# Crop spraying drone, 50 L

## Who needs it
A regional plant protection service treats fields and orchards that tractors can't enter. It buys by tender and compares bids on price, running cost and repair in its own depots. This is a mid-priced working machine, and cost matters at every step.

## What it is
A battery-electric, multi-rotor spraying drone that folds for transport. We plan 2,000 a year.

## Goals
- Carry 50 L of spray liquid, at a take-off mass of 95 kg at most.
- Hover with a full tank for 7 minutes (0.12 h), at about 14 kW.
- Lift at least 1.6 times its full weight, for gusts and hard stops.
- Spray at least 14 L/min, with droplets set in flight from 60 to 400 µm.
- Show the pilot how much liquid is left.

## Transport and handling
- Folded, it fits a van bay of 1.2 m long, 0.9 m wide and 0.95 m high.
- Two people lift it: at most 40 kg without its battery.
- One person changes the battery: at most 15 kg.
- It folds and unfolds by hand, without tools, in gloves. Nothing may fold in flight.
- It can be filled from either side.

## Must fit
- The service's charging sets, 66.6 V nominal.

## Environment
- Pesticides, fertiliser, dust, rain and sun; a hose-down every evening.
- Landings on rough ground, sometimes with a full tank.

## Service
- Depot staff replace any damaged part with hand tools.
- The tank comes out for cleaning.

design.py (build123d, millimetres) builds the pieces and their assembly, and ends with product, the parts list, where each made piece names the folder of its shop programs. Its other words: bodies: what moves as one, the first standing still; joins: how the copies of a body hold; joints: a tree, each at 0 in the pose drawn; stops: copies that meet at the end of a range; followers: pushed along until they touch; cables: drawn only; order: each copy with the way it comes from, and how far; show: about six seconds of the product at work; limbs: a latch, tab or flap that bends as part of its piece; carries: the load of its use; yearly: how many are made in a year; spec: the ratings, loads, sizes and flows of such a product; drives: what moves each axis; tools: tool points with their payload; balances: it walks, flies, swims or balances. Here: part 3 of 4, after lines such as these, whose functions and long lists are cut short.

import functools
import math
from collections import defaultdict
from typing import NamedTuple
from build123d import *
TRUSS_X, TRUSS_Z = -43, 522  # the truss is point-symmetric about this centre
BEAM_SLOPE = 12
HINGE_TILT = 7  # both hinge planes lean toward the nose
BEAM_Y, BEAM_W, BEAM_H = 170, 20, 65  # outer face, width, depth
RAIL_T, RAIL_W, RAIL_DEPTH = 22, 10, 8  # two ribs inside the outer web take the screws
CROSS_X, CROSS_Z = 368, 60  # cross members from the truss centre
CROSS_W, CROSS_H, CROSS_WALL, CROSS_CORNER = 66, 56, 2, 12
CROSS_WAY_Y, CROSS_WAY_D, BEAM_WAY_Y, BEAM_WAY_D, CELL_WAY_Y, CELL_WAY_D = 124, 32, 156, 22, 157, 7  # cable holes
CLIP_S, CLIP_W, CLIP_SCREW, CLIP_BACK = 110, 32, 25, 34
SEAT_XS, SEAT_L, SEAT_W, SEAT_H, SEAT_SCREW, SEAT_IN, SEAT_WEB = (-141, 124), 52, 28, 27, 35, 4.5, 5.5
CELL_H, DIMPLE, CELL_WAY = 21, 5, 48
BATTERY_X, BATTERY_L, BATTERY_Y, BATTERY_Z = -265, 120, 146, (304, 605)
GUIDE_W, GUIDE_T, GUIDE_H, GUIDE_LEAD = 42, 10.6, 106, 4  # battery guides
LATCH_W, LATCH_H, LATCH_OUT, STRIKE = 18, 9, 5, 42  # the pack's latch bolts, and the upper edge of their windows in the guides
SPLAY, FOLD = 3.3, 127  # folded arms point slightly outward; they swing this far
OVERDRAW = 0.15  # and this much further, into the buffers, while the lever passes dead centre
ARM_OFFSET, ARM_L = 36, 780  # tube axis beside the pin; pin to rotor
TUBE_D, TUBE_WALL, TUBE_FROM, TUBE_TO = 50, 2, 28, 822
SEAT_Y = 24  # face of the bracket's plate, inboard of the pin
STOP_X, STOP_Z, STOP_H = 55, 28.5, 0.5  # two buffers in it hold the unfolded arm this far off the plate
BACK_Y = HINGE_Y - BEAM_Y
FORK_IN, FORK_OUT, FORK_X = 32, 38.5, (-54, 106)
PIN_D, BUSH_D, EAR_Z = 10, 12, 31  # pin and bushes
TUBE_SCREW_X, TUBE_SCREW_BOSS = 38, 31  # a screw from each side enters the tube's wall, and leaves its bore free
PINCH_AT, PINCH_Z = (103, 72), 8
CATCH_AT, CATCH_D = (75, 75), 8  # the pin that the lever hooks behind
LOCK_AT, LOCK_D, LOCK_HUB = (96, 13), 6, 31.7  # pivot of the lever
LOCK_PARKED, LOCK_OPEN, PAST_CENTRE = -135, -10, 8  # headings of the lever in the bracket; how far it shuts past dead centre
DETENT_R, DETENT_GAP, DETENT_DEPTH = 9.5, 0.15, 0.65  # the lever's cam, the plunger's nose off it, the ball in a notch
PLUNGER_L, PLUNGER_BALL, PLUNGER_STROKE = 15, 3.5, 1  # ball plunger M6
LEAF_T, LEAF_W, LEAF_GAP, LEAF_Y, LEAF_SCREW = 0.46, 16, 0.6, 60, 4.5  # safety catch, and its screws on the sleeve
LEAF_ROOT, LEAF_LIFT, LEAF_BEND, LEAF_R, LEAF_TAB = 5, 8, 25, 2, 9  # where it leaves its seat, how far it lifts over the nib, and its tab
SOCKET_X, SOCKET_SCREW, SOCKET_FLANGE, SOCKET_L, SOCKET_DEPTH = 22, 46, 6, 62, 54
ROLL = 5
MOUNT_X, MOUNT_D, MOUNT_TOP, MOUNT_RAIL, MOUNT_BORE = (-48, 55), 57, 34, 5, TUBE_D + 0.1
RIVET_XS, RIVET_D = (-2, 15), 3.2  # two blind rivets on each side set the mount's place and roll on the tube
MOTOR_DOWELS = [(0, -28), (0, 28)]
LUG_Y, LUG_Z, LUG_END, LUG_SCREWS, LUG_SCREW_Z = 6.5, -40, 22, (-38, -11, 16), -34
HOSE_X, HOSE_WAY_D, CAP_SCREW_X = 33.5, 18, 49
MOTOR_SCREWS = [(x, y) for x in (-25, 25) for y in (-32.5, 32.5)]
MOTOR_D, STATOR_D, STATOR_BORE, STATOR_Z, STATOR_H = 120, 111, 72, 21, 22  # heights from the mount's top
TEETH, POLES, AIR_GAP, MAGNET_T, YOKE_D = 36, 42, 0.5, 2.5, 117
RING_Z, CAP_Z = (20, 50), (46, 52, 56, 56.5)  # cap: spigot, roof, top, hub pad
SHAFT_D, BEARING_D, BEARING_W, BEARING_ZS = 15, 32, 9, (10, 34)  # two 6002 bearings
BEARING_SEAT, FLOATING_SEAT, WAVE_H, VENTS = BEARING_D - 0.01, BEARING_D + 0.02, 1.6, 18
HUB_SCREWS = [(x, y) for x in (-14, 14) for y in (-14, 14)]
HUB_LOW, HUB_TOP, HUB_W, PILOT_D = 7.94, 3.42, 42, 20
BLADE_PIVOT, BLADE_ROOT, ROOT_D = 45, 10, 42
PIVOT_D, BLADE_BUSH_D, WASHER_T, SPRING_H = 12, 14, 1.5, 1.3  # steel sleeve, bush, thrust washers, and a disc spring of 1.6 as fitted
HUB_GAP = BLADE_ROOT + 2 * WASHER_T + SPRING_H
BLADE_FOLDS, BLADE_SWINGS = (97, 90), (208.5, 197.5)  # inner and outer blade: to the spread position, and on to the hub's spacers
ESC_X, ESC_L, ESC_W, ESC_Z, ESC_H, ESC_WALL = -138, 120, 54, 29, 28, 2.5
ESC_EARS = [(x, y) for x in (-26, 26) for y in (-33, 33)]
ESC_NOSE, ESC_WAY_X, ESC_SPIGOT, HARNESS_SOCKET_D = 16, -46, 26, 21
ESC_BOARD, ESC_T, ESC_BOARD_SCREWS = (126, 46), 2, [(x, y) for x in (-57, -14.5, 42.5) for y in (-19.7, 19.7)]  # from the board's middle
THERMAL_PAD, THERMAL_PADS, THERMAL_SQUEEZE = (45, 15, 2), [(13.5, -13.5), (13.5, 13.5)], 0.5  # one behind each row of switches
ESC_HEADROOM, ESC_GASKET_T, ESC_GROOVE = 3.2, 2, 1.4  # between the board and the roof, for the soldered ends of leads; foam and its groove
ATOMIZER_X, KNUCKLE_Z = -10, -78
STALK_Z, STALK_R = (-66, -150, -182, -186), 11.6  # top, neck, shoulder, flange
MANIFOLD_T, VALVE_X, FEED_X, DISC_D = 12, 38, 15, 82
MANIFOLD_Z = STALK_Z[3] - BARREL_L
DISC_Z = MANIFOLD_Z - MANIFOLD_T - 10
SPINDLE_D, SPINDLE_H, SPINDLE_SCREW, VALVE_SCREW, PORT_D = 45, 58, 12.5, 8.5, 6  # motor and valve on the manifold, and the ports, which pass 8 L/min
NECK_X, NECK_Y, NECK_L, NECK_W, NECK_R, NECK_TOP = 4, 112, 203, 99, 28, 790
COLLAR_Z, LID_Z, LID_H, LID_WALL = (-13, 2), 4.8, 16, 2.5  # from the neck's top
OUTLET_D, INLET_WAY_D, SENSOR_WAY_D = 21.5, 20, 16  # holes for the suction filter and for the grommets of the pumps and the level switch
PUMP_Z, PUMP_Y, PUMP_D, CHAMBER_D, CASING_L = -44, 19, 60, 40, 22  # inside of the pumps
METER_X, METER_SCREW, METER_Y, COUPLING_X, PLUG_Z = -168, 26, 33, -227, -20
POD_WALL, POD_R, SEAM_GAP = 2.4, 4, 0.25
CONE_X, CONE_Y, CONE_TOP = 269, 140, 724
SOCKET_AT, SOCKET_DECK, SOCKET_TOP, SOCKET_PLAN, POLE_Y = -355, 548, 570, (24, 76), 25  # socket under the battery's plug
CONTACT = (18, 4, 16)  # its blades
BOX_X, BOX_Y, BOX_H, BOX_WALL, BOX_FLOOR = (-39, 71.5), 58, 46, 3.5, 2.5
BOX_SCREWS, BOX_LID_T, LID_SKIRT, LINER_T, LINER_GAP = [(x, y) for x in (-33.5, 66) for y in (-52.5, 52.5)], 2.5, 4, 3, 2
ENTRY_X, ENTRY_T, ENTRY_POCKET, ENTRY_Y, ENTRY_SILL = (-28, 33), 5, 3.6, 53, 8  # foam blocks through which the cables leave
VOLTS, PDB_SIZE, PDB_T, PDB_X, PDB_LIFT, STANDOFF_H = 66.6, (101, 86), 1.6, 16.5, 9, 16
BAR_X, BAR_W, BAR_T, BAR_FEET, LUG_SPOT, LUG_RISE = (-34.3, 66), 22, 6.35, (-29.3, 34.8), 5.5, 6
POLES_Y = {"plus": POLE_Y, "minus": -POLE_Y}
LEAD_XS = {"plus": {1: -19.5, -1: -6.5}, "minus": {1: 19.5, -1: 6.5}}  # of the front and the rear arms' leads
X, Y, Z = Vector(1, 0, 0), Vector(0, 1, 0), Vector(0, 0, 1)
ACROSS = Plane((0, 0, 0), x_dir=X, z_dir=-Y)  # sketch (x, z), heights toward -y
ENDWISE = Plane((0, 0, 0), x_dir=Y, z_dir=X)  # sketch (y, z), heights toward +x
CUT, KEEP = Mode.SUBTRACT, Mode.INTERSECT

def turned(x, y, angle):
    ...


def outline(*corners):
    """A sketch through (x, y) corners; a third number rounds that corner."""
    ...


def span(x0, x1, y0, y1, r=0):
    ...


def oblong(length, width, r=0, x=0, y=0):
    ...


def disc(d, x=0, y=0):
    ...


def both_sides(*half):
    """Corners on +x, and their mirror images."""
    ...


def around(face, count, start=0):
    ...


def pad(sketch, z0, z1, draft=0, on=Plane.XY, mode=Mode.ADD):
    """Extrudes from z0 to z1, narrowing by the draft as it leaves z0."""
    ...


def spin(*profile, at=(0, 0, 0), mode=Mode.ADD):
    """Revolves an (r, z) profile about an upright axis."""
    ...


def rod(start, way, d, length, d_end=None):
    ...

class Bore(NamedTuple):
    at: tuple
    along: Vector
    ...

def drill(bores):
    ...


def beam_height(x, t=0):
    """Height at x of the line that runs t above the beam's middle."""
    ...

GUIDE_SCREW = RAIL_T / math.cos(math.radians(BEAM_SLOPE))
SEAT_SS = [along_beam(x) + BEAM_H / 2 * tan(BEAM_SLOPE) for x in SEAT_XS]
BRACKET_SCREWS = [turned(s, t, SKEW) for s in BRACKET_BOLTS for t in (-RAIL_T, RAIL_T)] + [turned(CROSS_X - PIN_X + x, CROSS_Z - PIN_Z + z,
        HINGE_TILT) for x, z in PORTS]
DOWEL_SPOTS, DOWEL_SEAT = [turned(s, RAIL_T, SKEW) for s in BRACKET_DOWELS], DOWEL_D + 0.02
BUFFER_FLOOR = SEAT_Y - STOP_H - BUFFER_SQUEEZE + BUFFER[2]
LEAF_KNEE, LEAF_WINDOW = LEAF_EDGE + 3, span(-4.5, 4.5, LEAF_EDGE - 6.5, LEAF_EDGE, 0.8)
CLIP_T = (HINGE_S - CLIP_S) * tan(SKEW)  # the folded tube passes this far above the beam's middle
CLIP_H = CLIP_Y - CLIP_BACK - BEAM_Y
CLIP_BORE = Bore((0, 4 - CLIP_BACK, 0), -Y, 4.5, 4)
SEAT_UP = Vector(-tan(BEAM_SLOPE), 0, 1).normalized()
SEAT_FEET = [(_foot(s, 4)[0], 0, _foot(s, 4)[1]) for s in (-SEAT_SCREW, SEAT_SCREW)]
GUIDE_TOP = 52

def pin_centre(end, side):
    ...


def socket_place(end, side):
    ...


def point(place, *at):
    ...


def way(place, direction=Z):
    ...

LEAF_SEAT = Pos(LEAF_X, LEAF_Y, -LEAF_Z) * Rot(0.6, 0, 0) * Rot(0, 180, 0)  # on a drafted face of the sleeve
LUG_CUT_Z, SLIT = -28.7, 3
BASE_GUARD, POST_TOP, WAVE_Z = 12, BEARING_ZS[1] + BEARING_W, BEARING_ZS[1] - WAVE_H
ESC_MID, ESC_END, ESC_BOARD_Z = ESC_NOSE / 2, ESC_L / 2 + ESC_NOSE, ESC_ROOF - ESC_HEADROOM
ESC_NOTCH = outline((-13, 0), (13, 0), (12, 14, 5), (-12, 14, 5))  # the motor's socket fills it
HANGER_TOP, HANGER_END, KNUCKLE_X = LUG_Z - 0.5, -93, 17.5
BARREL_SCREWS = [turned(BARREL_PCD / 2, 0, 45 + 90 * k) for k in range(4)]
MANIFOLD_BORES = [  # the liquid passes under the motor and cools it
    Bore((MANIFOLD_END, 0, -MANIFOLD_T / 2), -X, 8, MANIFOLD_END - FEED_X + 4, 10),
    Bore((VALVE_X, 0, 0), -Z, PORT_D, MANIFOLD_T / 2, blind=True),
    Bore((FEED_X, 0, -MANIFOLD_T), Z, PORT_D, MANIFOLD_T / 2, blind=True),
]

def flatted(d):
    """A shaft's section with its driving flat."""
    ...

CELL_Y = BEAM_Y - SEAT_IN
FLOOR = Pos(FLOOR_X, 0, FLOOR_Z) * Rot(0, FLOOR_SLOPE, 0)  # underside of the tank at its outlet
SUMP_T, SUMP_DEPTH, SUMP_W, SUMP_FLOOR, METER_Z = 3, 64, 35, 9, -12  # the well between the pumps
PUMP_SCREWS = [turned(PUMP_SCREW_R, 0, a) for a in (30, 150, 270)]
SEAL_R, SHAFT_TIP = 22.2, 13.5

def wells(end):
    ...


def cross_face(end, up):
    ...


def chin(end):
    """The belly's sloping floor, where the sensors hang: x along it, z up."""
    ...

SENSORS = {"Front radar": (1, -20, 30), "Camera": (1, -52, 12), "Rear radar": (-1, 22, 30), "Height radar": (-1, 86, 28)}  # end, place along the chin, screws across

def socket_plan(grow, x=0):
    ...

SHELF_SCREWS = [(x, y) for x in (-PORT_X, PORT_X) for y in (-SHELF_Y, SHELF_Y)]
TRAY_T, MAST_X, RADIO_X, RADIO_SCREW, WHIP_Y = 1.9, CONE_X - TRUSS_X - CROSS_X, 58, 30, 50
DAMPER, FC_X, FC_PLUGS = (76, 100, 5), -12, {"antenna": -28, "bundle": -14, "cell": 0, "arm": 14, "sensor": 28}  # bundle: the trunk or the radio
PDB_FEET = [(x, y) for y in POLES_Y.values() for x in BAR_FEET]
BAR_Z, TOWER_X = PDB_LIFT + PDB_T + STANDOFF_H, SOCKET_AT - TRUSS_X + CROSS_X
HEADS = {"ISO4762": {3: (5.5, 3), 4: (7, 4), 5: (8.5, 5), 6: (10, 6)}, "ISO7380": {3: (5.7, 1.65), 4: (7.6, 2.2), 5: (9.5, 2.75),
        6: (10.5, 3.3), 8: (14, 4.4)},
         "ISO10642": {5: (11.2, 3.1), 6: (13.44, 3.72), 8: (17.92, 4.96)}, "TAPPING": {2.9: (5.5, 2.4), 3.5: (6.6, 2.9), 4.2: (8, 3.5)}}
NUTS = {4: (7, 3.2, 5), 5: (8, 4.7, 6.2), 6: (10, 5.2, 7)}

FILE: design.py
def make_screw(standard, d, length):
    with BuildPart() as screw:
        tip = [(d / 2, 0.8 * d - length), (0.1 * d, -length)] if standard == "TAPPING" else [(d / 2, 0.12 * d - length), (0.38 * d, -length)]
        across, high = HEADS[standard][d] if standard in HEADS else (d, 0)
        dome = [(0, high), (0.22 * across, high), (0.42 * across, 0.55 * high), (across / 2, 0.15 * high), (across / 2, 0), (d / 2, 0)]
        head = {"ISO4762": [(0, high), (across / 2 - 0.1 * d, high), (across / 2, high - 0.1 * d), (across / 2, 0), (d / 2, 0)],
                "ISO10642": [(0, 0), (across / 2, 0), (d / 2, -high)], "ISO4026": [(0, 0), (d / 2, 0)]}.get(standard, dome)
        spin(*head, *tip, (0, -length))
        top = head[0][1]
        pad(outline(*(turned(0.36 * d, 0, 60 * k) for k in range(6))), top, top - 0.4 * d, mode=CUT)
    return screw.part


def make_lock_nut(d):
    flats, body, high = NUTS[d]
    with BuildPart() as nut:
        pad(outline(*(turned(flats / math.sqrt(3), 0, 60 * k) for k in range(6))), 0, body)
        pad(disc(0.93 * flats), body, high)
        pad(disc(d), 0, high, mode=CUT)
    return nut.part


def make_ring(bore, outside, high):
    with BuildPart() as ring:
        pad(disc(outside) - disc(bore), 0, high)
    return ring.part


def make_knurled_pin(d, length):
    """The knurl at the upper end stands 0.2 over the hole, and is drawn as it lies bitten in."""
    r, knurl = d / 2, 0.8 * d
    with BuildPart() as pin:
        spin((0, 0), (0.4 * d, 0), (r, 0.1 * d), (r, length - knurl), (r + 0.04, length - knurl + 0.2), (r + 0.04, length - 0.1 * d),
             (0.4 * d, length), (0, length))
    return pin.part


def make_plunger_body():
    with BuildPart() as body:
        add(make_screw("ISO4026", 6, PLUNGER_L).rotate(Axis.X, 180).moved(Pos(0, 0, -PLUNGER_L)))
        pad(disc(PLUNGER_BALL + 0.1), 0, -9, mode=CUT)
    return body.part


def make_plunger_ball():
    with BuildPart() as ball:
        with Locations((0, 0, PLUNGER_STROKE - PLUNGER_BALL / 2)):
            Sphere(PLUNGER_BALL / 2)
    return ball.part


def make_o_ring(bore, cord):
    with BuildPart() as ring:
        Torus((bore + cord) / 2, cord / 2)
    return ring.part


def make_bush():
    with BuildPart() as bush:
        spin((PIN_D / 2 + 0.4, 1), (8.4, 1), (9, 0.4), (9, 0), (BUSH_D / 2 + 0.025, 0), (BUSH_D / 2 + 0.025, -5.4), (BUSH_D / 2 - 0.2, -6), (PIN_D / 2, -6), (PIN_D / 2, 0.6))
    return bush.part


def make_standoff():
    with BuildPart() as standoff:
        pad(outline(*(turned(7 / math.sqrt(3), 0, 60 * k) for k in range(6))), 0, STANDOFF_H)
        pad(disc(4), 0, -7)
        pad(disc(4), STANDOFF_H, STANDOFF_H - 9, mode=CUT)
    return standoff.part


LUG_T, LUG_L = 1.6, 15


def make_cable_lug():
    """Its barrel is cranked up, so that the lead passes well above the other pole's bar."""
    with BuildPart() as lug:
        pad(span(-5, 5, -5, 7, 2) - disc(5.3), 0, LUG_T)
        pad(span(-3, 3, 5.4, 7), LUG_T, LUG_RISE)
        add(rod((0, 6, LUG_RISE), Y, 8, LUG_L - 6))
    return lug.part


def arm_tube(side):
    """Rolled carbon tube, bought cut, ground and drilled. The holes at the motor's end are rolled with the motor."""
    r, end = TUBE_D / 2, Pos(ARM_L, 0, 0) * Rot(-side * ROLL, 0, 0)
    holes = [((ESC_X + ESC_WAY_X, 0, 30), -Z, ESC_SPIGOT + 0.5, 14), ((HOSE_X, 0, -30), Z, HOSE_WAY_D + 0.5, 12),
             *(((x, out * 30, 0), -Y * out, RIVET_D + 0.1, 10) for x in RIVET_XS for out in (1, -1))]
    with BuildPart() as tube:
        revolve(outline((TUBE_FROM, r - TUBE_WALL), (TUBE_FROM, r - 0.6), (TUBE_FROM + 1, r), (TUBE_TO - 1, r), (TUBE_TO, r - 0.6),
                        (TUBE_TO, r - TUBE_WALL)), Axis.X)
        drill([*(Bore((TUBE_SCREW_X, out * 30, 0), -Y * out, 5.1, 10) for out in (1, -1)),
               *(Bore(tuple(point(end, *at)), way(end, along), d, depth) for at, along, d, depth in holes)])
    return tube.part


def make_arm_tube_right():
    return arm_tube(-1)


def make_arm_tube_left():
    return arm_tube(1)


def make_tube_liner():
    """Its rounded mouth keeps the harness off the carbon's cut edge."""
    r = TUBE_D / 2 - TUBE_WALL
    with BuildPart() as liner:
        spin((r - 3, 3, 2.5), (r + 0.7, 3), (r + 0.7, 0), (r + 0.02, 0), (r + 0.02, -6), (r - 0.6, -7), (r - 1.6, -7), (r - 3, -2))
    return liner.part


def make_blind_rivet():
    """Drawn set, with the stump of its mandrel."""
    r, grip = RIVET_D / 2, (MOUNT_D - TUBE_D) / 2 + TUBE_WALL + 0.2
    with BuildPart() as rivet:
        spin((0, 0.4), (1, 0.4), (1, 1.1), (2.2, 0.9), (2 * r, 0.4), (2 * r, 0), (r, 0), (r, -grip), (r + 0.7, -grip - 0.6), (r + 0.7, -grip - 2),
             (r, -grip - 4), (0, -grip - 4))
    return rivet.part


def make_dowel(d, length):
    with BuildPart() as dowel:
        spin((0, 0), (0.4 * d, 0), (d / 2, 0.1 * d), (d / 2, length - 0.1 * d), (0.4 * d, length), (0, length))
    return dowel.part


def make_wave_washer():
    """Drawn at its working height."""
    wave = (WAVE_H - 0.4) / 2
    rim = lambda d: Edge.make_spline([(*turned(d / 2, 0, a), wave + wave * math.cos(math.radians(3 * a))) for a in range(0, 360, 10)], periodic=True)
    with BuildPart() as washer:
        extrude(Face.make_surface_from_curves(rim(26.4), rim(31.6)), amount=0.4, dir=Z)
    return washer.part


def make_disc_spring():
    """Drawn as fitted, 0.3 flatter than it is free."""
    with BuildPart() as spring:
        spin((12.5, 0), (12.5, 0.7), (6.1, SPRING_H), (6.1, SPRING_H - 0.7))
    return spring.part


def make_limiter():
    """Takes a clamp screw's force through the hanger's cheek, so that none of it rests on plastic."""
    with BuildPart() as limiter:
        spin((2.15, 0.8), (4.5, 0.8), (4.5, 0), (3, 0), (3, -3), (2.15, -3))
    return limiter.part


def make_stator():
    r = STATOR_D / 2
    with BuildPart() as stator:
        pad(disc(STATOR_BORE + 10) - disc(STATOR_BORE), STATOR_Z, STATOR_Z + STATOR_H)
        pad(around(outline((40, -1.8), (r - 2, -1.8), (r - 1.4, -3.9), (r - 0.15, -3.9), (r, 0), (r - 0.15, 3.9), (r - 1.4, 3.9), (r - 2, 1.8),
                           (40, 1.8)), TEETH), STATOR_Z, STATOR_Z + STATOR_H)
        pad(around(outline((42.5, -3.1), (r - 2.5, -3.9), (r - 2.5, 3.9), (42.5, 3.1)), TEETH), STATOR_Z - 4, STATOR_Z + STATOR_H + 4)  # coils
    return stator.part


def make_magnet_ring():
    with BuildPart() as ring:
        pad(disc(MOTOR_D) - disc(YOKE_D), *RING_Z)
        pad(around(span(STATOR_D / 2 + AIR_GAP, STATOR_D / 2 + AIR_GAP + MAGNET_T + 0.2, -3.4, 3.4), POLES), STATOR_Z, STATOR_Z + STATOR_H)
    return ring.part


MOTOR_PLUG_X, MOTOR_PLUG_L, MOTOR_PLUG_H, HARNESS_PLUG_Z = ESC_END + 2, 12, 14, -24


def motor_key(grow):
    """Two corners are cut off, so that the plug goes in one way only."""
    return outline(*both_sides((10 + grow, 3 - grow, 1), (10 + grow, 8), (7, 11 + grow)))


def make_motor_socket():
    """In the controller's coordinates. Its sealing waist fills the notch, and stands on the gasket."""
    with BuildPart() as socket:
        pad(oblong(30, 15.5, 2, 0, 7.75), ESC_END - 9, ESC_END - 3.2, on=ENDWISE)
        pad(ESC_NOTCH, ESC_END - 3.2, ESC_END + 0.1, on=ENDWISE)
        pad(oblong(32, 16, 2, 0, 8), ESC_END + 0.1, MOTOR_PLUG_X, on=ENDWISE)
        pad(motor_key(0), MOTOR_PLUG_X - 8.5, MOTOR_PLUG_X, on=ENDWISE, mode=CUT)
    return socket.part


def make_motor_plug():
    with BuildPart() as plug:
        pad(motor_key(0.02), MOTOR_PLUG_X - 8, MOTOR_PLUG_X, on=ENDWISE)
        pad(span(-16, 16, 1, MOTOR_PLUG_H, 2), MOTOR_PLUG_X, MOTOR_PLUG_X + MOTOR_PLUG_L, on=ENDWISE)
    return plug.part


def make_harness_socket():
    with BuildPart() as socket:
        spin((0, 3), (HARNESS_SOCKET_D / 2 + 0.9, 3), (HARNESS_SOCKET_D / 2 + 0.9, 0), (HARNESS_SOCKET_D / 2, 0), (HARNESS_SOCKET_D / 2, -9), (0, -9))
        pad(flatted(18), -9, 0, mode=CUT)
    return socket.part


def make_harness_plug():
    with BuildPart() as plug:
        pad(flatted(18.04), -9, -0.5)
        spin((0, -9), (11, -9), (11, HARNESS_PLUG_Z, 3), (0, HARNESS_PLUG_Z))
    return plug.part


def make_navigation_light():
    with BuildPart() as light:
        spin((0, 8.5), (11, 8.5), (11, 2), (6, 2), (6, -3), (0, -3))
    return light.part


SPINDLE_THREADS = [Bore((0, y, 0), Z, 3, 7, 7) for y in (-SPINDLE_SCREW, SPINDLE_SCREW)]
SPINDLE_END = DISC_Z + 1 - MANIFOLD_Z
SPINDLE_TIP = [Bore((0, 0, SPINDLE_END), Z, 3, 7, 7)]


def make_atomizer_motor():
    with BuildPart() as motor:
        spin((2.55, -3), (5.95, -3), (5.95, 0), (SPINDLE_D / 2, 0), (SPINDLE_D / 2, SPINDLE_H, 3), (0, SPINDLE_H), (0, 46), (2.55, 46))
        drill(SPINDLE_THREADS)
    return motor.part


def make_atomizer_shaft():
    with BuildPart() as shaft:
        pad(disc(5), SPINDLE_END + 7.5, 45.9)
        pad(flatted(5), SPINDLE_END, SPINDLE_END + 7.5)
        drill(SPINDLE_TIP)
    return shaft.part


VALVE_THREADS, VALVE_H = [Bore((0, y, 0), Z, 3, 7, 7) for y in (-VALVE_SCREW, VALVE_SCREW)], 78


def make_valve():
    with BuildPart() as valve:
        pad(oblong(17, 24, 2), 0, 10)
        pad(disc(15), 10, 40)
        pad(span(4, 8.5, -11, 11), 10, 40)
        pad(oblong(17, 22, 2), 40, 66)
        pad(span(8, 13, -7, 7, 2), 40, 56)
        spin((0, 66), (6.5, 66), (6.5, 71), (4, 71), (4, VALVE_H), (0, VALVE_H))
        pad(disc(PORT_D), 0, VALVE_H, mode=CUT)
        pad(disc(11.6), 0, 1.15, mode=CUT)
        drill(VALVE_THREADS)
    return valve.part


PUMP_THREADS = [Bore((*at, CASING_L), Z, 3, 8, 8) for at in PUMP_SCREWS]


def make_pump_motor():
    with BuildPart() as motor:
        spin((2.55, CASING_L), (PUMP_D / 2, CASING_L), (PUMP_D / 2, 34), (PUMP_D / 2 - 2, 35), (PUMP_D / 2 - 2, 71), (PUMP_D / 2, 72),
             (PUMP_D / 2, 82, 2), (0, 82), (0, 70), (2.55, 70))
        drill(PUMP_THREADS)
    return motor.part


def make_pump_shaft():
    with BuildPart() as shaft:
        pad(disc(5), CASING_L - 1, 69.9)
        pad(flatted(5), SHAFT_TIP, CASING_L - 1)
    return shaft.part


BARB = Vector(-0.4, 1, 0).normalized()


def make_hose_elbow():
    with BuildPart() as elbow:
        add([rod((0, 0, 0), X, 10, 10), rod((0, 0, 0), -X, 16, 15, 13), rod((-8, 0, 0), BARB, 11, 15), rod((-8, 0, 0), BARB, 8.4, 26)])
        add([rod((10, 0, 0), -X, 6.8, 21.5), rod((-8, 0, 0), BARB, 6.4, 26)], mode=CUT)
    return elbow.part


METER_L = 34


def make_flow_meter():
    with BuildPart() as meter:
        pad(oblong(42, 2 * METER_Y + 22, 4), 0, -18, 8)
        pad(oblong(2 * METER_SCREW + 10, 12, 4), 0, -3)
        add([rod((-METER_L, y, -8), X, 9, 2 * METER_L) for y in (-METER_Y, METER_Y)])
        add([rod((-METER_L, y, -8), X, 6, 2 * METER_L) for y in (-METER_Y, METER_Y)], mode=CUT)
        pad([disc(3.8, x) for x in (-METER_SCREW, METER_SCREW)], 0, -3, mode=CUT)
    return meter.part


def make_hose_coupling():
    with BuildPart() as coupling:
        spin((5, -15), (7, -15), (7, -9), (10, -8), (10, 0.7), (8, 0.7), (8, 9), (7, 10), (7, 15), (5, 15))
    return coupling.part

def make_tank_plug():
    with BuildPart() as plug:
        spin((0, -18), (6, -18), (7, -10), (7, -5), (10, -4), (10, 0.7), (8, 0.7), (8, 9), (6, 12), (0, 12))
    return plug.part


def make_level_sensor():
    with BuildPart() as level_sensor:
        spin((0, -12), (4.5, -12), (6.5, -7), (6.5, -6), (6, -5), (6, 2), (14, 2), (14, 10, 2), (0, 10))
    return level_sensor.part


def make_grommet(hole, bore, wall, flange, skin=0):
    """Drawn free: its waist is larger than the hole, and its lip snaps behind the wall."""
    r, inner = hole / 2, bore / 2
    with BuildPart() as grommet:
        spin((inner, flange), (r + 1.2 * flange, flange, 0.6), (r + 1.2 * flange, 0), (r + 0.15, 0), (r + 0.15, -wall), (r + 0.7, -wall),
             (r - 0.5, -wall - 1.8), (inner, -wall - 1.8))
        if skin:
            pad(disc(bore), flange - skin, flange)
    return grommet.part


def make_breather():
    """An umbrella valve under the lid's four air holes: air comes in, and liquid can't slop out."""
    with BuildPart() as breather:
        spin((0, -1.6), (3, -1.4), (7, -0.5), (7, 0), (1.5, 0), (1.5, LID_WALL), (2.1, LID_WALL), (1.1, LID_WALL + 1.6), (0, LID_WALL + 1.6))
    return breather.part


def make_bulkhead_nut():
    with BuildPart() as nut:
        pad(outline(*(turned(19 / math.sqrt(3), 0, 30 + 60 * k) for k in range(6))) - disc(16), 0, 4.5)
    return nut.part


def make_suction_filter():
    """The drain plug, screwed into the sump from below. Its basket stands in the tank's outlet, and brings the dirt out with it."""
    r, neck, floor = OUTLET_D / 2 - 0.1, SUMP_FLOOR + 21, SUMP_DEPTH + 2.5
    with BuildPart() as plug:
        spin((0, -4), (16, -4), (16, 0), (14.6, 0), (14.6, -1.5), (12, -1.5), (12, SUMP_FLOOR - 1), (11, SUMP_FLOOR), (4, SUMP_FLOOR), (4, neck),
             (r, neck), (r, floor - 1), (r - 0.8, floor), (r - 1.5, floor), (r - 1.5, neck + 2), (0, neck + 2))
        pad(oblong(4, 30, 1.5), -4, -12)
        pad(around(span(8, 12, -0.7, 0.7), 24), neck + 3, floor - 6, mode=CUT)  # gauze
    return plug.part


def make_cable_bush(d, wall):
    r, under = d / 2 - 0.05, -wall - 0.1
    with BuildPart() as bush:
        spin((r - 0.9, 0.8), (r + 1.2, 0.8), (r + 1.2, 0), (r, 0), (r, under), (r + 0.4, under), (r - 0.4, under - 1.6), (r - 0.9, under - 1.6))
    return bush.part


def make_load_cell():
    with BuildPart() as cell:
        spin((0, -6), (3, -6), (3, 0), (7, 0), (9, 9), (12, 12), (12, CELL_H - DIMPLE), (5, CELL_H - DIMPLE), (4, CELL_H), (0, CELL_H))  # the tank bears on its shoulder
    return cell.part


SOCKET_H = SOCKET_TOP - cross_face(-1, 1) - BAR_Z - BAR_T
CONTACT_THREADS = [Bore((0, 0, 0), Z, 8, 16, 13)]
GUIDE_Z, GROOVE_W, GROOVE_Y = beam_height(BATTERY_X), GUIDE_W + 0.4, BEAM_Y - BEAM_W - GUIDE_T - 0.4
LATCH_Z = GUIDE_Z + STRIKE - 0.5


def make_battery():
    """Origin on the floor under its middle. The grooves for the guides and the slots for the blades have flared mouths."""
    low, top = BATTERY_Z
    nose, half, groove, plug = SOCKET_AT - BATTERY_X, BATTERY_L / 2, GROOVE_W / 2, SOCKET_TOP + 0.5
    with BuildPart() as battery:
        pad(outline(*both_sides((half - 6, -BATTERY_Y), (half, 8 - BATTERY_Y), (half, BATTERY_Y - 8), (half - 6, BATTERY_Y)), ), low + 5, top)
        pad([oblong(32, 2 * BATTERY_Y - 10, 5, x) for x in (-40, 40)], low + 5, low, 20)  # feet
        for side in (1, -1):
            section = outline(*both_sides((groove, side * GROOVE_Y), (groove, side * (BATTERY_Y - 2)), (groove + 6, side * (BATTERY_Y + 2))))
            pad(section, low, GUIDE_Z + GUIDE_TOP, mode=CUT)
            pad(oblong(GROOVE_W, 14, 0, 0, side * (GROOVE_Y + 7)), low + 25, low, -12, mode=CUT)
            pad(oblong(LATCH_W + 0.2, 28, 0, 0, side * GROOVE_Y), LATCH_Z - LATCH_H - 0.1, LATCH_Z + 0.1, mode=CUT)
            pad([oblong(7, 3, 0, x, side * BATTERY_Y) for x in (-42.5, 42.5)], 548, top - 22, mode=CUT)  # frame of the side panel
        pad(oblong(BATTERY_L + 2, 2 * BATTERY_Y + 2) - outline(*both_sides((half - 7, 1 - BATTERY_Y), (half - 1, 9 - BATTERY_Y),
                (half - 1, BATTERY_Y - 9), (half - 7, BATTERY_Y - 1))), 540, 541.5, mode=CUT)  # seam
        pad([oblong(92, 3, 0, 0, side * BATTERY_Y) for side in (1, -1)], top - 22, top - 6, mode=CUT)
        pad([oblong(3, 26, 0, half, y) for y in range(-100, 101, 40)], low + 20, 530, mode=CUT)  # cooling channels
        pad(outline((-34, top), (24, top), (14, top + 23, 3), (-29, top + 23, 3)), -100, 100, on=ACROSS)  # handle
        pad(span(-72, 72, top, top + 14), -40, 40, on=ENDWISE, mode=CUT)
        pad(oblong(14, 110, 3, -7), top + 14, top + 11)  # the bar that draws the latch bolts back
        pad(outline((nose - 14, plug), (-half, plug), (-half, 591), (nose - 8, 591), (nose - 14, 586)), -46, 46, on=ACROSS)
        slots = [oblong(CONTACT[0] + 0.4, CONTACT[1], 0, nose, y) for y in POLES_Y.values()]
        pad(slots, plug, plug + CONTACT[2], mode=CUT)
        pad(slots, plug + 3, plug, -35, mode=CUT)
    return battery.part


def make_battery_latch():
    """Origin on the floor of the pack's groove, y outward. The guide's lead-in pushes it back by its ramp."""
    with BuildPart() as bolt:
        pad(outline((-8, 0), (LATCH_OUT, 0), (LATCH_OUT, -1.5), (0, -LATCH_H), (-8, -LATCH_H)), -LATCH_W / 2, LATCH_W / 2, on=ENDWISE)
    return bolt.part


def make_battery_socket():
    with BuildPart() as socket:
        pad(socket_plan(0), 0, SOCKET_H)
        pad([disc(18, 0, y) for y in POLES_Y.values()], 0, SOCKET_H, mode=CUT)
    return socket.part


def make_socket_contact():
    with BuildPart() as contact:
        pad(disc(18), 0, SOCKET_H)
        tip = SOCKET_H + CONTACT[2] - 3
        pad(oblong(*CONTACT[:2]), SOCKET_H, tip)
        pad(oblong(*CONTACT[:2]), tip, tip + 3, 25)
        drill(CONTACT_THREADS)
    return contact.part


def make_flight_controller():
    with BuildPart() as unit:
        pad(oblong(DAMPER[0] + 2, DAMPER[1] + 4, 6), 0, 26, 3)
        pad([oblong(2, 84, 0, x) for x in range(-28, 29, 8)], 26, 30)
        add([rod((x, side * 50, 13), Y * side, 11, 10) for x in FC_PLUGS.values() for side in (1, -1)])  # sealed plugs
    return unit.part


RADIO_THREADS = [Bore((0, y, 0), Z, 3, 7, 7) for y in (-RADIO_SCREW, RADIO_SCREW)]
ANTENNA_THREADS, ANTENNA_H = [Bore((0, 0, 0), Z, 4, 9, 9)], 104


def make_radio():
    with BuildPart() as radio:
        pad(oblong(36, 76, 4), 0, 18, 3)
        add([rod((0, y, 18), Z, 8, 8) for y in (-20, 20)])  # for the coaxial leads of its antennas
        add(rod((0, 0, 18), Z, 11, 8))  # for supply and data
        drill(RADIO_THREADS)
    return radio.part


def make_antenna():
    with BuildPart() as antenna:
        spin((0, 0), (7, 0), (7, 58), (13, 62), (12, ANTENNA_H, 4), (0, ANTENNA_H))
        drill(ANTENNA_THREADS)
    return antenna.part


def make_link_antenna():
    """Hangs under the tray by its bulkhead thread, inside the plastic pod."""
    with BuildPart() as whip:
        spin((0, 14), (2, 14), (2, 9), (3, 9), (3, 0), (5.5, 0), (5.5, -16), (4.5, -18), (3.5, -66, 2), (0, -66))
    return whip.part


def sensor_threads(name):
    return [Bore((0, y, 0), -Z, 3, 8, 8) for y in (-SENSORS[name][2], SENSORS[name][2])]


def sensor(name, half_width, *side_view, pockets=()):
    with BuildPart() as unit:
        pad(outline(*side_view), -half_width, half_width, on=ACROSS)
        for pocket in pockets:
            pad(pocket, half_width - 4, half_width, on=ACROSS, mode=CUT)
            pad(pocket, 4 - half_width, -half_width, on=ACROSS, mode=CUT)
        drill(sensor_threads(name))
    return unit.part


def make_front_radar():
    return sensor("Front radar", 52, (20, 0), (21, -26, 2), (-7, -24, 2), (-16, 0), pockets=[span(x, x + 10, -21, -6, 1) for x in (-5, 7)])


def make_camera():
    return sensor("Camera", 20, (14, 0), (17, -30), (14, -53, 3), (-2, -51, 3), (-3, -34), (-22, -8, 2), (-22, 0))


def make_rear_radar():
    return sensor("Rear radar", 52, (-24, 0), (-25, -50, 2), (-3, -51, 2), (11, -38, 2), (14, -17), (32, -10), (32, 0))


def make_height_radar():
    return sensor("Height radar", 40, (-27, 0), (-25, -20, 2), (36, -11.5, 2), (36, 0))


# ================================================================ layout, in the order of assembly
# Every screw that goes into a tapped hole, the blade screws and plungers among them, is set with threadlocker, which isn't drawn
COPIES, BODIES = defaultdict(list), defaultdict(list, frame=[])
JOINS, JOINTS, STOPS, FOLLOWERS, LIMBS, DRIVES, CABLES, ORDER = [], [], [], [], [], [], [], []
SIDES, ENDS = {-1: "right", 1: "left"}, {1: "front", -1: "rear"}
TRUSS = Pos(TRUSS_X, 0, TRUSS_Z) * Rot(0, -BEAM_SLOPE, 0)


def facing(place, at, out):
    """A place on a face, its z pointing out of it."""
    return place * Plane(Vector(at), z_dir=Vector(out)).location


def copy(name, place, body="frame"):
    COPIES[name].append(place)
    BODIES[body].append(f"{name}-{len(COPIES[name])}")
    return BODIES[body][-1]


def step(steps, copies, comes=None, travel=80):
    steps.append({"put": copies, **({"from": list(comes), "travel": travel} if comes and steps else {})})


def put(steps, name, place, comes=None, travel=80, body="frame"):
    step(steps, [new := copy(name, place, body)], comes, travel)
    return new


def fasten(steps, name, places, body="frame", travel=40):
    """Screws, nuts or washers that all go in along their own axis."""
    step(steps, new := [copy(name, place, body) for place in places], way(places[0]), travel)
    return new


def put_group(steps, name, own_steps, comes, travel):
    steps.append({"group": name, "steps": own_steps})
    step(steps, ["@" + name], comes, travel)


def hinge(name, on, moves, place, axis=Z, **more):
    JOINTS.append({"name": name, "type": "hinge", "on": on, "moves": moves, "at": list(place.position), "axis": list(way(place, axis)), **more})


def bracket_place(end, side):
    return Pos(pin_centre(end, side)) * Rot(0, HINGE_TILT + (180 if end < 0 else 0), 0) * Rot(180 if side > 0 else 0, 0, 0)


def beam_place(side):
    return TRUSS * Pos(0, side * BEAM_Y, 0) * Rot(180 if side > 0 else 0, 0, 0)


def cross_top(end):
    return Pos(TRUSS_X + end * CROSS_X, 0, cross_face(end, 1))


def sleeve_place(end, side):
    return bracket_place(end, side) * Rot(0, 0, SPLAY - 180)


def tube_place(end, side):
    """On the tube's axis beside the pin, z up."""
    return sleeve_place(end, side) * Pos(0, ARM_OFFSET, 0) * Rot(0 if end != side else 180, 0, 0)


def motor_place(end, side):
    """Both motors of a side are rolled alike, against the lean that the hinges give the unfolded arms. The flight controller's mixer knows each axis."""
    return tube_place(end, side) * Pos(ARM_L, 0, 0) * Rot(-side * ROLL, 0, 0)


def controller_board_place(unit):
    """The board hangs under the roof of its case, parts down."""
    return unit * Pos(ESC_X + ESC_MID, 0, ESC_Z + ESC_BOARD_Z) * Rot(180, 0, 0)


def neck_place(side):
    return Pos(NECK_X, side * NECK_Y, NECK_TOP) * Rot(0, 0, 180)


def pump_place(side):
    return FLOOR * Plane((0, side * PUMP_Y, PUMP_Z), x_dir=X * -side, z_dir=Y * side).location


def bracket_screws(steps, end, side, spots):
    fasten(steps, "Countersunk screw M6x16", [facing(bracket_place(end, side), (x, SEAT_Y, -side * z), -Y) for x, z in spots])


def lay_truss():
    left = []
    for side, steps in ((-1, ORDER), (1, left)):
        beam = put(steps, f"Side beam {SIDES[side]}", beam_place(side))
        spots = [TRUSS * Pos(s + k, side * CELL_WAY_Y, BEAM_H / 2) for s, k in zip(SEAT_SS, (-CELL_WAY, CELL_WAY))]
        JOINS.extend([bush, beam, "snap"] for bush in fasten(steps, f"Cable bush {CELL_WAY_D}", spots))
        for end in ENDS:
            dowels = [facing(bracket_place(end, side), (x, BACK_Y + 7, -side * z), -Y) for x, z in DOWEL_SPOTS]
            JOINS.extend([dowel, beam, "press"] for dowel in fasten(steps, "Dowel 5x12", dowels))
            put(steps, f"Hinge bracket {SIDES[side]}", bracket_place(end, side), Y * side)
            bracket_screws(steps, end, side, BRACKET_SCREWS[:4])
    for end in ENDS:
        middle, own = cross_top(end) * Pos(0, 0, -CROSS_H / 2), []
        member = put(own, "Cross member", middle)
        for d, out, half, y in ((CROSS_WAY_D, Z, CROSS_H / 2, CROSS_WAY_Y), (BEAM_WAY_D, X * -end, CROSS_W / 2, BEAM_WAY_Y),
                                (CROSS_WAY_D, -Z, CROSS_H / 2, CROSS_WAY_Y))[:2 + (end < 0)]:
            JOINS.extend([bush, member, "snap"] for bush in fasten(own, f"Cable bush {d}", [facing(middle, out * half + Y * side * y, out)
                    for side in SIDES]))
        put_group(ORDER, f"{ENDS[end]} cross member", own, Y, 80)
        bracket_screws(ORDER, end, -1, BRACKET_SCREWS[4:])
    put_group(ORDER, "left side", left, Y, 80)
    for end in ENDS:
        bracket_screws(ORDER, end, 1, BRACKET_SCREWS[4:])


def lay_beam_fittings(side):
    """Load cells, battery guide, arm clips and leg sockets. Gives the cells, the guide and the clips."""
    cells, clips = [], {}
    for x in SEAT_XS:
        seat = Pos(x, side * CELL_Y, beam_height(x, BEAM_H / 2))
        put(ORDER, "Tank seat", seat, Z)
        fasten(ORDER, "Screw M4x12", [facing(seat, p, SEAT_UP) for p in SEAT_FEET])
        cells += fasten(ORDER, "Load cell", [seat * Pos(0, 0, SEAT_H)])
    rail = Plane((BATTERY_X, side * (BEAM_Y - BEAM_W), GUIDE_Z), x_dir=X * side, z_dir=Y * -side).location
    guide = put(ORDER, "Battery guide", rail, Y * -side, 40)
    fasten(ORDER, "Countersunk screw M5x30", [rail * Pos(0, y, GUIDE_T) for y in (-GUIDE_SCREW, GUIDE_SCREW)])
    for end in ENDS:
        foot = TRUSS * Plane((end * CLIP_S, side * BEAM_Y, 0), x_dir=X * -side * end, z_dir=Y * side).location
        put(ORDER, "Clip bracket", foot, Y * side)
        fasten(ORDER, "Screw M4x10", [foot * Pos(x, y, 3) for x in (-CLIP_SCREW, CLIP_SCREW) for y in (-RAIL_T, RAIL_T)])
        centre = point(foot, 0, CLIP_T, CLIP_H + CLIP_BACK)
        clip = Plane(centre, x_dir=way(bracket_place(1, -1)) * -side, z_dir=way(bracket_place(1, -1), X) * -1).location * Rot(0, 0, 180)
        clips[end] = put(ORDER, "Arm clip", clip, Y * side)
        fasten(ORDER, "Tapping screw 4.2x19", [facing(clip, CLIP_BORE.at, Y)])
        socket = socket_place(end, side)
        put(ORDER, "Leg socket", socket, way(socket, -Z))
        fasten(ORDER, "Screw M6x12", [facing(socket, (x, 0, -SOCKET_FLANGE), -Z) for x in (-SOCKET_SCREW, SOCKET_SCREW)])
    return cells, guide, clips


def unfolded(name):
    return {f"{name} lock": LOCK_OPEN - LOCK_PARKED, f"{name} fold": FOLD}


def lay_motor(steps, name, unit):
    arm, rotor, base_at, own, bell = f"{name} arm", f"{name} rotor", unit * Pos(0, 0, MOUNT_TOP), [], []
    up = way(unit)
    base = put(own, "Motor base", base_at, body=arm)
    outers, inners = ([copy(f"Bearing {ring} ring", base_at * Pos(0, 0, z), body) for z in BEARING_ZS] for ring, body in (("outer", arm), ("inner", rotor)))
    step(own, [outers[0], inners[0]], -up, 40)
    put(own, "Bearing spacer", base_at * Pos(0, 0, BEARING_ZS[0] + BEARING_W), up, 40, rotor)
    put(own, "Wave washer", base_at * Pos(0, 0, WAVE_Z), up, 40, arm)
    step(own, [outers[1], inners[1]], up, 40)
    stator = put(own, "Stator", base_at, up, 50, arm)
    cap = put(bell, "Bell cap", base_at, body=rotor)
    magnets = put(bell, "Magnet ring", base_at, -up, 40, rotor)
    shaft = put(bell, "Rotor shaft", base_at, up, 70, rotor)
    put_group(own, f"{name} bell", bell, up, 60)
    fasten(own, "Large washer M6", [facing(base_at, (0, 0, BEARING_ZS[0]), -Z)], rotor)
    fasten(own, "Button screw M6x12", [facing(base_at, (0, 0, BEARING_ZS[0] - 1.6), -Z)], rotor)
    put_group(steps, f"{name} motor", own, up, 60)
    fasten(steps, "Screw M4x12", [facing(unit, (x, y, MOUNT_TOP - MOUNT_RAIL), -Z) for x, y in MOTOR_SCREWS], arm)
    JOINS.extend([[outers[0], base, "press"], [stator, base, "glue"], [magnets, cap, "glue"], [shaft, cap, "press"], *([inner, shaft, "press"] for inner in inners)])
    hinge(rotor, arm, rotor, base_at, after=unfolded(name) | {f"{name} {which} blade": fold for which, fold in zip(("inner", "outer"), BLADE_FOLDS)})
    # 75 rpm/V gives 0.127 N m/A. Hover at 95 kg: 233 N, 2860 rpm, 10.2 N m, 80 A. Full thrust: 420 N, 3840 rpm, 18.4 N m, 144 A, which takes 58 V of
    # a pack that sags to 59 V, and lifts 1.8 times the weight. The controller holds the current to 170 A.
    DRIVES.append({"joint": rotor, "by": [stator, magnets], "rated": 12, "peak": 21.5, "speed": 23000})


def lay_controller(steps, name, unit):
    """A sealed module with two sockets. The harness is fished out of the tube and plugged in before the module is strapped on."""
    arm, floor, own, base, up = f"{name} arm", unit * Pos(ESC_X, 0, ESC_Z), [], [], way(unit)
    board, spigot = controller_board_place(unit), floor * Pos(ESC_WAY_X, 0, 0)
    case = put(own, "Controller case", floor, body=arm)
    sheets = fasten(own, "Thermal pad", [board * Pos(x, y, THERMAL_SQUEEZE - THERMAL_PAD[2]) for x, y in THERMAL_PADS], arm)
    JOINS.extend([sheet, case, "glue"] for sheet in sheets)  # the pads and the gasket are self-adhesive on one side
    put(own, "Controller board", board, -up, 40, arm)
    fasten(own, "Button screw M3x8", [board * Pos(x, y, ESC_T) for x, y in ESC_BOARD_SCREWS], arm)
    nose = put(own, "Motor socket", floor, -up, 30, arm)
    saddle = put(base, "Controller saddle", floor, body=arm)
    JOINS.append([put(base, "Controller gasket", floor * Pos(0, 0, -ESC_GROOVE), up, 20, arm), saddle, "glue"])
    JOINS.append([socket := put(base, "Harness socket", spigot, up, 30, arm), saddle, "glue"])
    put_group(own, f"{name} saddle", base, -up, 30)
    JOINS.append([put(own, "Harness plug", spigot, -up, 20, arm), socket, "press"])
    put_group(steps, f"{name} controller", own, up, 50)
    put(steps, "Controller strap", unit * Pos(ESC_X, 0, 0), -up, 70, arm)
    fasten(steps, "Tapping screw 4.2x19", [floor * Pos(x, y, 4) for x, y in ESC_EARS], arm)
    JOINS.append([put(steps, "Motor plug", floor, way(unit, X), 12, arm), nose, "press"])


def lay_atomizer(side):
    name, unit = f"rear {SIDES[side]}", motor_place(-1, side)
    arm, wheel, axis, own = f"{name} arm", f"{name} disc", unit * Pos(ATOMIZER_X, 0, 0), []
    up, plate = way(unit), axis * Pos(0, 0, MANIFOLD_Z)
    under = lambda x, y: facing(plate, (x, y, -MANIFOLD_T), -Z)
    put(own, "Atomizer manifold", plate, body=arm)
    fasten(own, "Set screw M8x8", [facing(plate, MANIFOLD_BORES[0].at, X)], arm)  # plugs the gallery; its thread sealant isn't drawn
    motor, shaft = copy("Atomizer motor", plate, arm), copy("Atomizer shaft", plate, wheel)
    step(own, [motor, shaft], up, 40)
    fasten(own, "Button screw M3x16", [under(0, y) for y in (-SPINDLE_SCREW, SPINDLE_SCREW)], arm)
    put(own, "Valve seal", plate * Pos(VALVE_X, 0, 0.575), up, 20, arm)
    put(own, "Valve", plate * Pos(VALVE_X, 0, 0), up, 40, arm)
    fasten(own, "Button screw M3x16", [under(VALVE_X, y) for y in (-VALVE_SCREW, VALVE_SCREW)], arm)
    put(own, "Atomizer barrel", plate, up, 90, arm)
    fasten(own, "Button screw M3x16", [under(x, y) for x, y in BARREL_SCREWS], arm)
    put(own, "Atomizer stalk", axis, up, 40, arm)
    fasten(own, "Screw M3x10", [axis * Pos(x, y, STALK_Z[2]) for x, y in BARREL_SCREWS], arm)
    put(own, "Atomizer disc", axis * Pos(0, 0, DISC_Z), -up, 30, wheel)
    fasten(own, "Button screw M3x8", [facing(axis, (0, 0, DISC_Z - 2), -Z)], wheel)
    put_group(ORDER, f"{name} atomizer", own, -up, 34)
    fasten(ORDER, "Button screw M6x45", [facing(axis, (-KNUCKLE_X, 0, KNUCKLE_Z), -X)], arm, 60)
    fasten(ORDER, "Lock nut M6", [facing(axis, (KNUCKLE_X, 0, KNUCKLE_Z), X)], arm)
    hinge(wheel, arm, wheel, plate)
    # Bringing 8 L/min up to the rim's speed at 14000 rpm takes 0.33 N m, or 480 W at the shaft. The liquid carries the motor's loss away.
    DRIVES.append({"joint": wheel, "by": [motor, shaft], "rated": 0.33, "peak": 0.5, "speed": 84000})


def lay_lock(end, side):
    """Gives the buffers."""
    name, bracket = f"{ENDS[end]} {SIDES[side]}", bracket_place(end, side)
    lock, detent, fork = f"{name} lock", f"{name} detent", f"Hinge bracket {SIDES[side]}-{1 if end > 0 else 2}"
    stops = fasten(ORDER, "Arm buffer", [bracket * Pos(STOP_X, BUFFER_FLOOR, z) * Rot(90, 0, 0) for z in (-STOP_Z, STOP_Z)], travel=50)
    JOINS.extend([buffer, fork, "glue"] for buffer in stops)
    nose, proud = facing(bracket, (LOCK_AT[0], LOCK_AT[1] + DETENT_R + DETENT_GAP, 0), -Y), DETENT_GAP + DETENT_DEPTH
    lever = put(ORDER, "Lock lever", bracket * Pos(*LOCK_AT, 0) * Rot(0, 0, LOCK_PARKED), Y * side, 100, lock)
    JOINS.append([put(ORDER, "Knurled pin 6x75", bracket * Pos(*LOCK_AT, -37.5), way(bracket), 90), fork, "press"])
    step(ORDER, [copy("Plunger body", nose), ball := copy("Plunger ball", nose * Pos(0, 0, proud - PLUNGER_STROKE), detent)], Y * -side, 40)
    hinge(lock, "frame", lock, bracket * Pos(*LOCK_AT, 0), range=[0, LOCK_OPEN - LOCK_PARKED], holds_by=[ball, lever])
    JOINTS.append({"name": detent, "type": "slide", "on": "frame", "moves": detent, "at": list(nose.position), "axis": list(way(nose, -Z)),
                   "range": [proud - PLUNGER_STROKE, proud]})
    FOLLOWERS.append({"joint": detent, "between": [ball, lever], "toward": -1})
    return stops


def lay_arm(end, side, clip, stops):
    name, bracket, root, unit = f"{ENDS[end]} {SIDES[side]}", bracket_place(end, side), sleeve_place(end, side), motor_place(end, side)
    arm, lock, steps, out, up = f"{name} arm", f"{name} lock", [], way(unit, X), way(unit)
    sleeve = put(steps, "Root sleeve", root, body=arm)
    for k in (1, -1):
        JOINS.append([*fasten(steps, "Hinge bush", [facing(root, (0, 0, k * EAR_Z), Z * k)], arm), sleeve, "press"])
    JOINS.append([put(steps, "Knurled pin 8x60", root * Pos(*CATCH_AT, -30), way(root), 80, arm), sleeve, "press"])
    tube = put(steps, f"Arm tube {SIDES[side]}", tube_place(end, side), out, 110, arm)
    JOINS.append([*fasten(steps, "Tube liner", [facing(root, (TUBE_FROM, ARM_OFFSET, 0), -X)], arm, 70), tube, "press"])
    for k in (1, -1):
        fasten(steps, "Button screw M5x8", [facing(root, (TUBE_SCREW_X, ARM_OFFSET + k * TUBE_SCREW_BOSS, 0), Y * k)], arm)
    fasten(steps, "Screw M5x16", [root * Pos(*PINCH_AT, PINCH_Z)], arm)
    leaf = put(steps, "Safety catch", seat := root * LEAF_SEAT, way(seat), 40, arm)
    fasten(steps, "Button screw M3x6", [seat * Pos(x, 0, LEAF_T) for x in (-LEAF_SCREW, LEAF_SCREW)], arm)
    LIMBS.append({"name": f"{name} catch", "of": leaf, "box": [[-LEAF_W, LEAF_ROOT, -1], [LEAF_W, LEAF_KNEE + 2 * LEAF_TAB, LEAF_TAB]],
                  "at": list(point(seat, 0, LEAF_ROOT, LEAF_T / 2)), "axis": list(way(seat, X)), "range": [0, LEAF_LIFT]})
    mount = put(steps, "Motor mount", unit, out, 120, arm)
    for k in (1, -1):
        rivets = fasten(steps, "Blind rivet", [facing(unit, (x, k * MOUNT_D / 2, 0), Y * k) for x in RIVET_XS], arm)
        JOINS.extend([rivet, tube, "stake"] for rivet in rivets)
    JOINS.extend([dowel, mount, "press"] for dowel in fasten(steps, "Dowel 3x8", [unit * Pos(x, y, MOUNT_TOP - MOUNT_RAIL) for x, y in MOTOR_DOWELS], arm))
    lay_controller(steps, name, unit)
    lay_motor(steps, name, unit)
    lens, own = unit * Plane((MOUNT_X[1], 0, 0), x_dir=-Z, z_dir=X).location, []
    JOINS.append([put(own, "End cap", lens, body=arm), put(own, "Navigation light", lens, -out, 40, arm), "glue"])
    put_group(steps, f"{name} light", own, out, 40)
    for k in (1, -1):
        fasten(steps, "Tapping screw 2.9x13", [facing(unit, (CAP_SCREW_X, k * MOUNT_D / 2, 0), Y * k)], arm)
    JOINS.append([*fasten(steps, "Hose grommet" if end < 0 else "Blind grommet", [facing(unit, (HOSE_X, 0, LUG_CUT_Z), -Z)], arm), mount, "snap"])
    cheek, outboard = LUG_Y + (3.8 if end < 0 else 0), math.copysign(1, way(unit, Y).Y * side)
    if end < 0:
        put(steps, "Atomizer hanger", unit * Pos(ATOMIZER_X, 0, 0), -up, 40, arm)
        for k in (1, -1):
            fasten(steps, "Compression limiter", [facing(unit, (x, k * (LUG_Y + 3), LUG_SCREW_Z), Y * k) for x in LUG_SCREWS], arm)
    fasten(steps, "Screw M4x30" if end < 0 else "Screw M4x20", [facing(unit, (x, outboard * cheek, LUG_SCREW_Z), Y * outboard)
            for x in LUG_SCREWS], arm)
    fasten(steps, "Lock nut M4", [facing(unit, (x, -outboard * cheek, LUG_SCREW_Z), Y * -outboard) for x in LUG_SCREWS], arm)
    JOINS.extend([[sleeve, tube, "clamp"], [mount, tube, "clamp"]])
    put_group(ORDER, arm, steps, Y * side, 200)
    socket = socket_place(end, side)
    fasten(ORDER, "Hinge pin", [socket * Pos(0, 0, 2 * FORK_OUT)], travel=90)
    fasten(ORDER, "Button screw M5x16", [facing(socket, (0, 0, -SOCKET_FLANGE), -Z)])
    # Folded, the clip holds each arm. Unfolded, the lever's hook holds it, drawn hard into the buffers.
    hinge(f"{name} fold", "frame", arm, bracket, range=[0, FOLD + OVERDRAW], after={lock: LOCK_OPEN - LOCK_PARKED},
          holds_by=[clip, tube] if end > 0 else [stops[0], sleeve])
    STOPS.extend([{"joint": f"{name} fold", "at": FOLD + OVERDRAW, "between": [sleeve, stops[0]]},
                  {"joint": f"{name} fold", "at": 0, "between": [tube, clip]}])


def lay_propeller(end, side):
    """Diagonal rotors turn the same way; folded, every leading edge faces inboard. Each blade turns in its bush on a steel sleeve, which the pivot
    screw clamps between the hub's plates. A disc spring presses the thrust washers with 400 N, for 0.7 N m of friction.
    The hub's screws carry a thread-locking patch."""
    name, unit = f"{ENDS[end]} {SIDES[side]}", motor_place(end, side)
    rotor, hub, up, inner = f"{name} rotor", unit * Pos(0, 0, MOUNT_TOP + CAP_Z[3]), way(unit), int(math.copysign(1, -way(unit, Y).Y * side))
    pivots, hand = {"inner": inner, "outer": -inner}, "CCW" if inner < 0 else "CW"
    at = lambda k, z: hub * Pos(0, k * BLADE_PIVOT, HUB_LOW + z)
    put(ORDER, "Hub plate", hub, up, 40, rotor)
    fasten(ORDER, "Hub spacer", [hub * Pos(x, y, HUB_LOW) for x, y in HUB_SCREWS], rotor)
    washers = fasten(ORDER, "Thrust washer", [at(k, 0) for k in pivots.values()], rotor)
    for (which, k), fold, swing, washer in zip(pivots.items(), BLADE_FOLDS, BLADE_SWINGS, washers):
        body, own, eye = f"{name} {which} blade", [], at(k, WASHER_T + BLADE_ROOT / 2)
        blade = put(own, f"Blade {hand}", eye * Rot(0, 0, k * (90 + fold)), body=body)
        JOINS.append([put(own, "Blade bush", at(k, WASHER_T), up, 20, body), blade, "press"])
        ORDER.extend([{"group": body, "steps": own}, {"put": ["@" + body], "path": [list(up * 18), list(way(unit, Y * -inner) * 220)]}])
        hinge(body, rotor, body, eye, Z * -k, range=[0, swing], holds_by=[washer, blade], after=unfolded(name))
    for piece, z in (("Pivot sleeve", 0), ("Thrust washer", WASHER_T + BLADE_ROOT), ("Disc spring", HUB_GAP - SPRING_H)):
        fasten(ORDER, piece, [at(k, z) for k in pivots.values()], rotor)
    put(ORDER, "Hub cover", at(0, HUB_GAP), up, 40, rotor)
    fasten(ORDER, "Button screw M5x35", [at(0, HUB_GAP + HUB_TOP) * Pos(x, y, 0) for x, y in HUB_SCREWS], rotor)
    fasten(ORDER, "Button screw M8x25", [at(k, HUB_GAP + HUB_TOP) for k in pivots.values()], rotor)


def lay_avionics():
    front, own = cross_top(1), []
    shelf, tray = front * Pos(0, 0, TRAY_T), put(own, "Avionics tray", front)
    for name, screw, places, screws in (("Antenna", "Button screw M4x8", [(MAST_X, y) for y in (-CONE_Y, CONE_Y)],
                                         [(MAST_X, y) for y in (-CONE_Y, CONE_Y)]),
                                        ("Radio", "Button screw M3x6", [(RADIO_X, 0)], [(RADIO_X, y) for y in (-RADIO_SCREW, RADIO_SCREW)])):
        fasten(own, name, [shelf * Pos(x, y, 0) for x, y in places])
        fasten(own, screw, [facing(front, (x, y, 0), -Z) for x, y in screws])
    step(own, [copy("Link antenna", front * Pos(RADIO_X, y, 0)) for y in (-WHIP_Y, WHIP_Y)], -Z, 30)
    fasten(own, "Lock nut M6", [shelf * Pos(RADIO_X, y, 0) for y in (-WHIP_Y, WHIP_Y)])
    foam = put(own, "Damper pad", shelf * Pos(FC_X, 0, 0), Z, 30)
    JOINS.extend([[foam, tray, "glue"], [put(own, "Flight controller", shelf * Pos(FC_X, 0, DAMPER[2]), Z, 40), foam, "glue"]])
    put_group(ORDER, "avionics", own, Z, 90)
    fasten(ORDER, "Screw M4x10", [shelf * Pos(x, y, 0) for x, y in SHELF_SCREWS])


def lug_place(pole, end, side):
    return cross_top(-1) * Pos(LEAD_XS[pole][end], POLES_Y[pole] + side * LUG_SPOT, BAR_Z + BAR_T) * Rot(0, 0, 90 - 90 * side)


def lay_power_box():
    """The board is plugged up before the bars go over it. Their standoffs feed it."""
    rear, own, bars, lid = cross_top(-1), [], [], []
    box, feet = put(own, "Power box", rear), lambda z: [rear * Pos(x, y, z) for x, y in PDB_FEET]
    JOINS.extend([insert, box, "press"] for insert in fasten(own, "Insert M4x6", feet(PDB_LIFT)))
    put(own, "Power board", rear * Pos(PDB_X, 0, PDB_LIFT), Z, 60)
    fasten(own, "Standoff M4x16", feet(PDB_LIFT + PDB_T))
    put_group(ORDER, "power box", own, Z, 60)
    fasten(ORDER, "Screw M4x10", [rear * Pos(x, y, BOX_FLOOR) for x, y in SHELF_SCREWS])
    for side in SIDES:
        put(ORDER, "Cable entry", rear * Pos(0, side * ENTRY_Y + ENTRY_T / 2, 0) * Rot(90, 0, 0), Z, 60)
    tower = rear * Pos(TOWER_X, 0, BAR_Z + BAR_T)
    step(bars, [copy("Battery socket", tower), *(copy("Socket contact", tower * Pos(0, y, 0)) for y in POLES_Y.values())])
    for pole, y in POLES_Y.items():
        put(bars, f"Bus bar {pole}", rear * Pos(0, y, BAR_Z), -Z, 20)
    fasten(bars, "Countersunk screw M8x16", [facing(rear, (TOWER_X, y, BAR_Z), -Z) for y in POLES_Y.values()])
    put_group(ORDER, "bus bars", bars, Z, 60)
    fasten(ORDER, "Screw M4x12", feet(BAR_Z + BAR_T))
    lugs = [lug_place(pole, end, side) for pole in POLES_Y for end in ENDS for side in SIDES]
    fasten(ORDER, "Cable lug", lugs)
    fasten(ORDER, "Screw M5x8", [lug * Pos(0, 0, LUG_T) for lug in lugs])
    top = rear * Pos(0, 0, BOX_H + LINER_GAP)
    JOINS.append([put(lid, "Power lid", top), put(lid, "Power liner", top * Pos(0, 0, -LINER_T), -Z, 20), "glue"])
    put_group(ORDER, "power lid", lid, Z, 70)
    fasten(ORDER, "Tapping screw 2.9x13", [top * Pos(x, y, BOX_LID_T) for x, y in BOX_SCREWS])


def lay_bellies():
    for end in ENDS:
        own = []
        put(own, f"{ENDS[end].title()} belly", Location())
        for name, (on, x, across) in SENSORS.items():
            if on == end:
                put(own, name, chin(end) * Pos(x, 0, 0), -Z, 40)
                fasten(own, "Button screw M3x8", [chin(end) * Pos(x, y, POD_WALL) for y in (-across, across)])
        put_group(ORDER, f"{ENDS[end]} sensors", own, -Z, 160)
        fasten(ORDER, "Screw M4x10", [facing(Location(), (x, y, cross_face(end, -1) - POD_WALL), -Z) for x, y in wells(end)], travel=120)


def lay_covers():
    """They go on when the arms are wired, and come off without a lead."""
    for end in ENDS:
        put(ORDER, f"{ENDS[end].title()} cover", Location(), Z, 160)
        fasten(ORDER, "Screw M4x10", [Pos(x, y, cross_face(end, 1) + POD_WALL) for x, y in wells(end)], travel=130)

def lay_battery(guides):
    """The pack goes down with its two sprung bolts drawn back. Once it rests on its guides, they shoot out under their strikes.
    The hand that lifts it by the handle draws them back."""
    battery = put(ORDER, "Battery", Pos(BATTERY_X, 0, 0), Z, 340)
    for side, hand in SIDES.items():
        name, place = f"{hand} battery latch", Pos(BATTERY_X, side * GROOVE_Y, LATCH_Z) * Rot(0, 0, 90 - 90 * side)
        put(ORDER, "Battery latch", place, Y * -side, LATCH_OUT, name)
        JOINTS.append({"name": name, "type": "slide", "on": "frame", "moves": name, "at": list(place.position), "axis": [0, -side, 0], "range": [0, LATCH_OUT]})
        JOINS.append([battery, guides[side], "rests"])
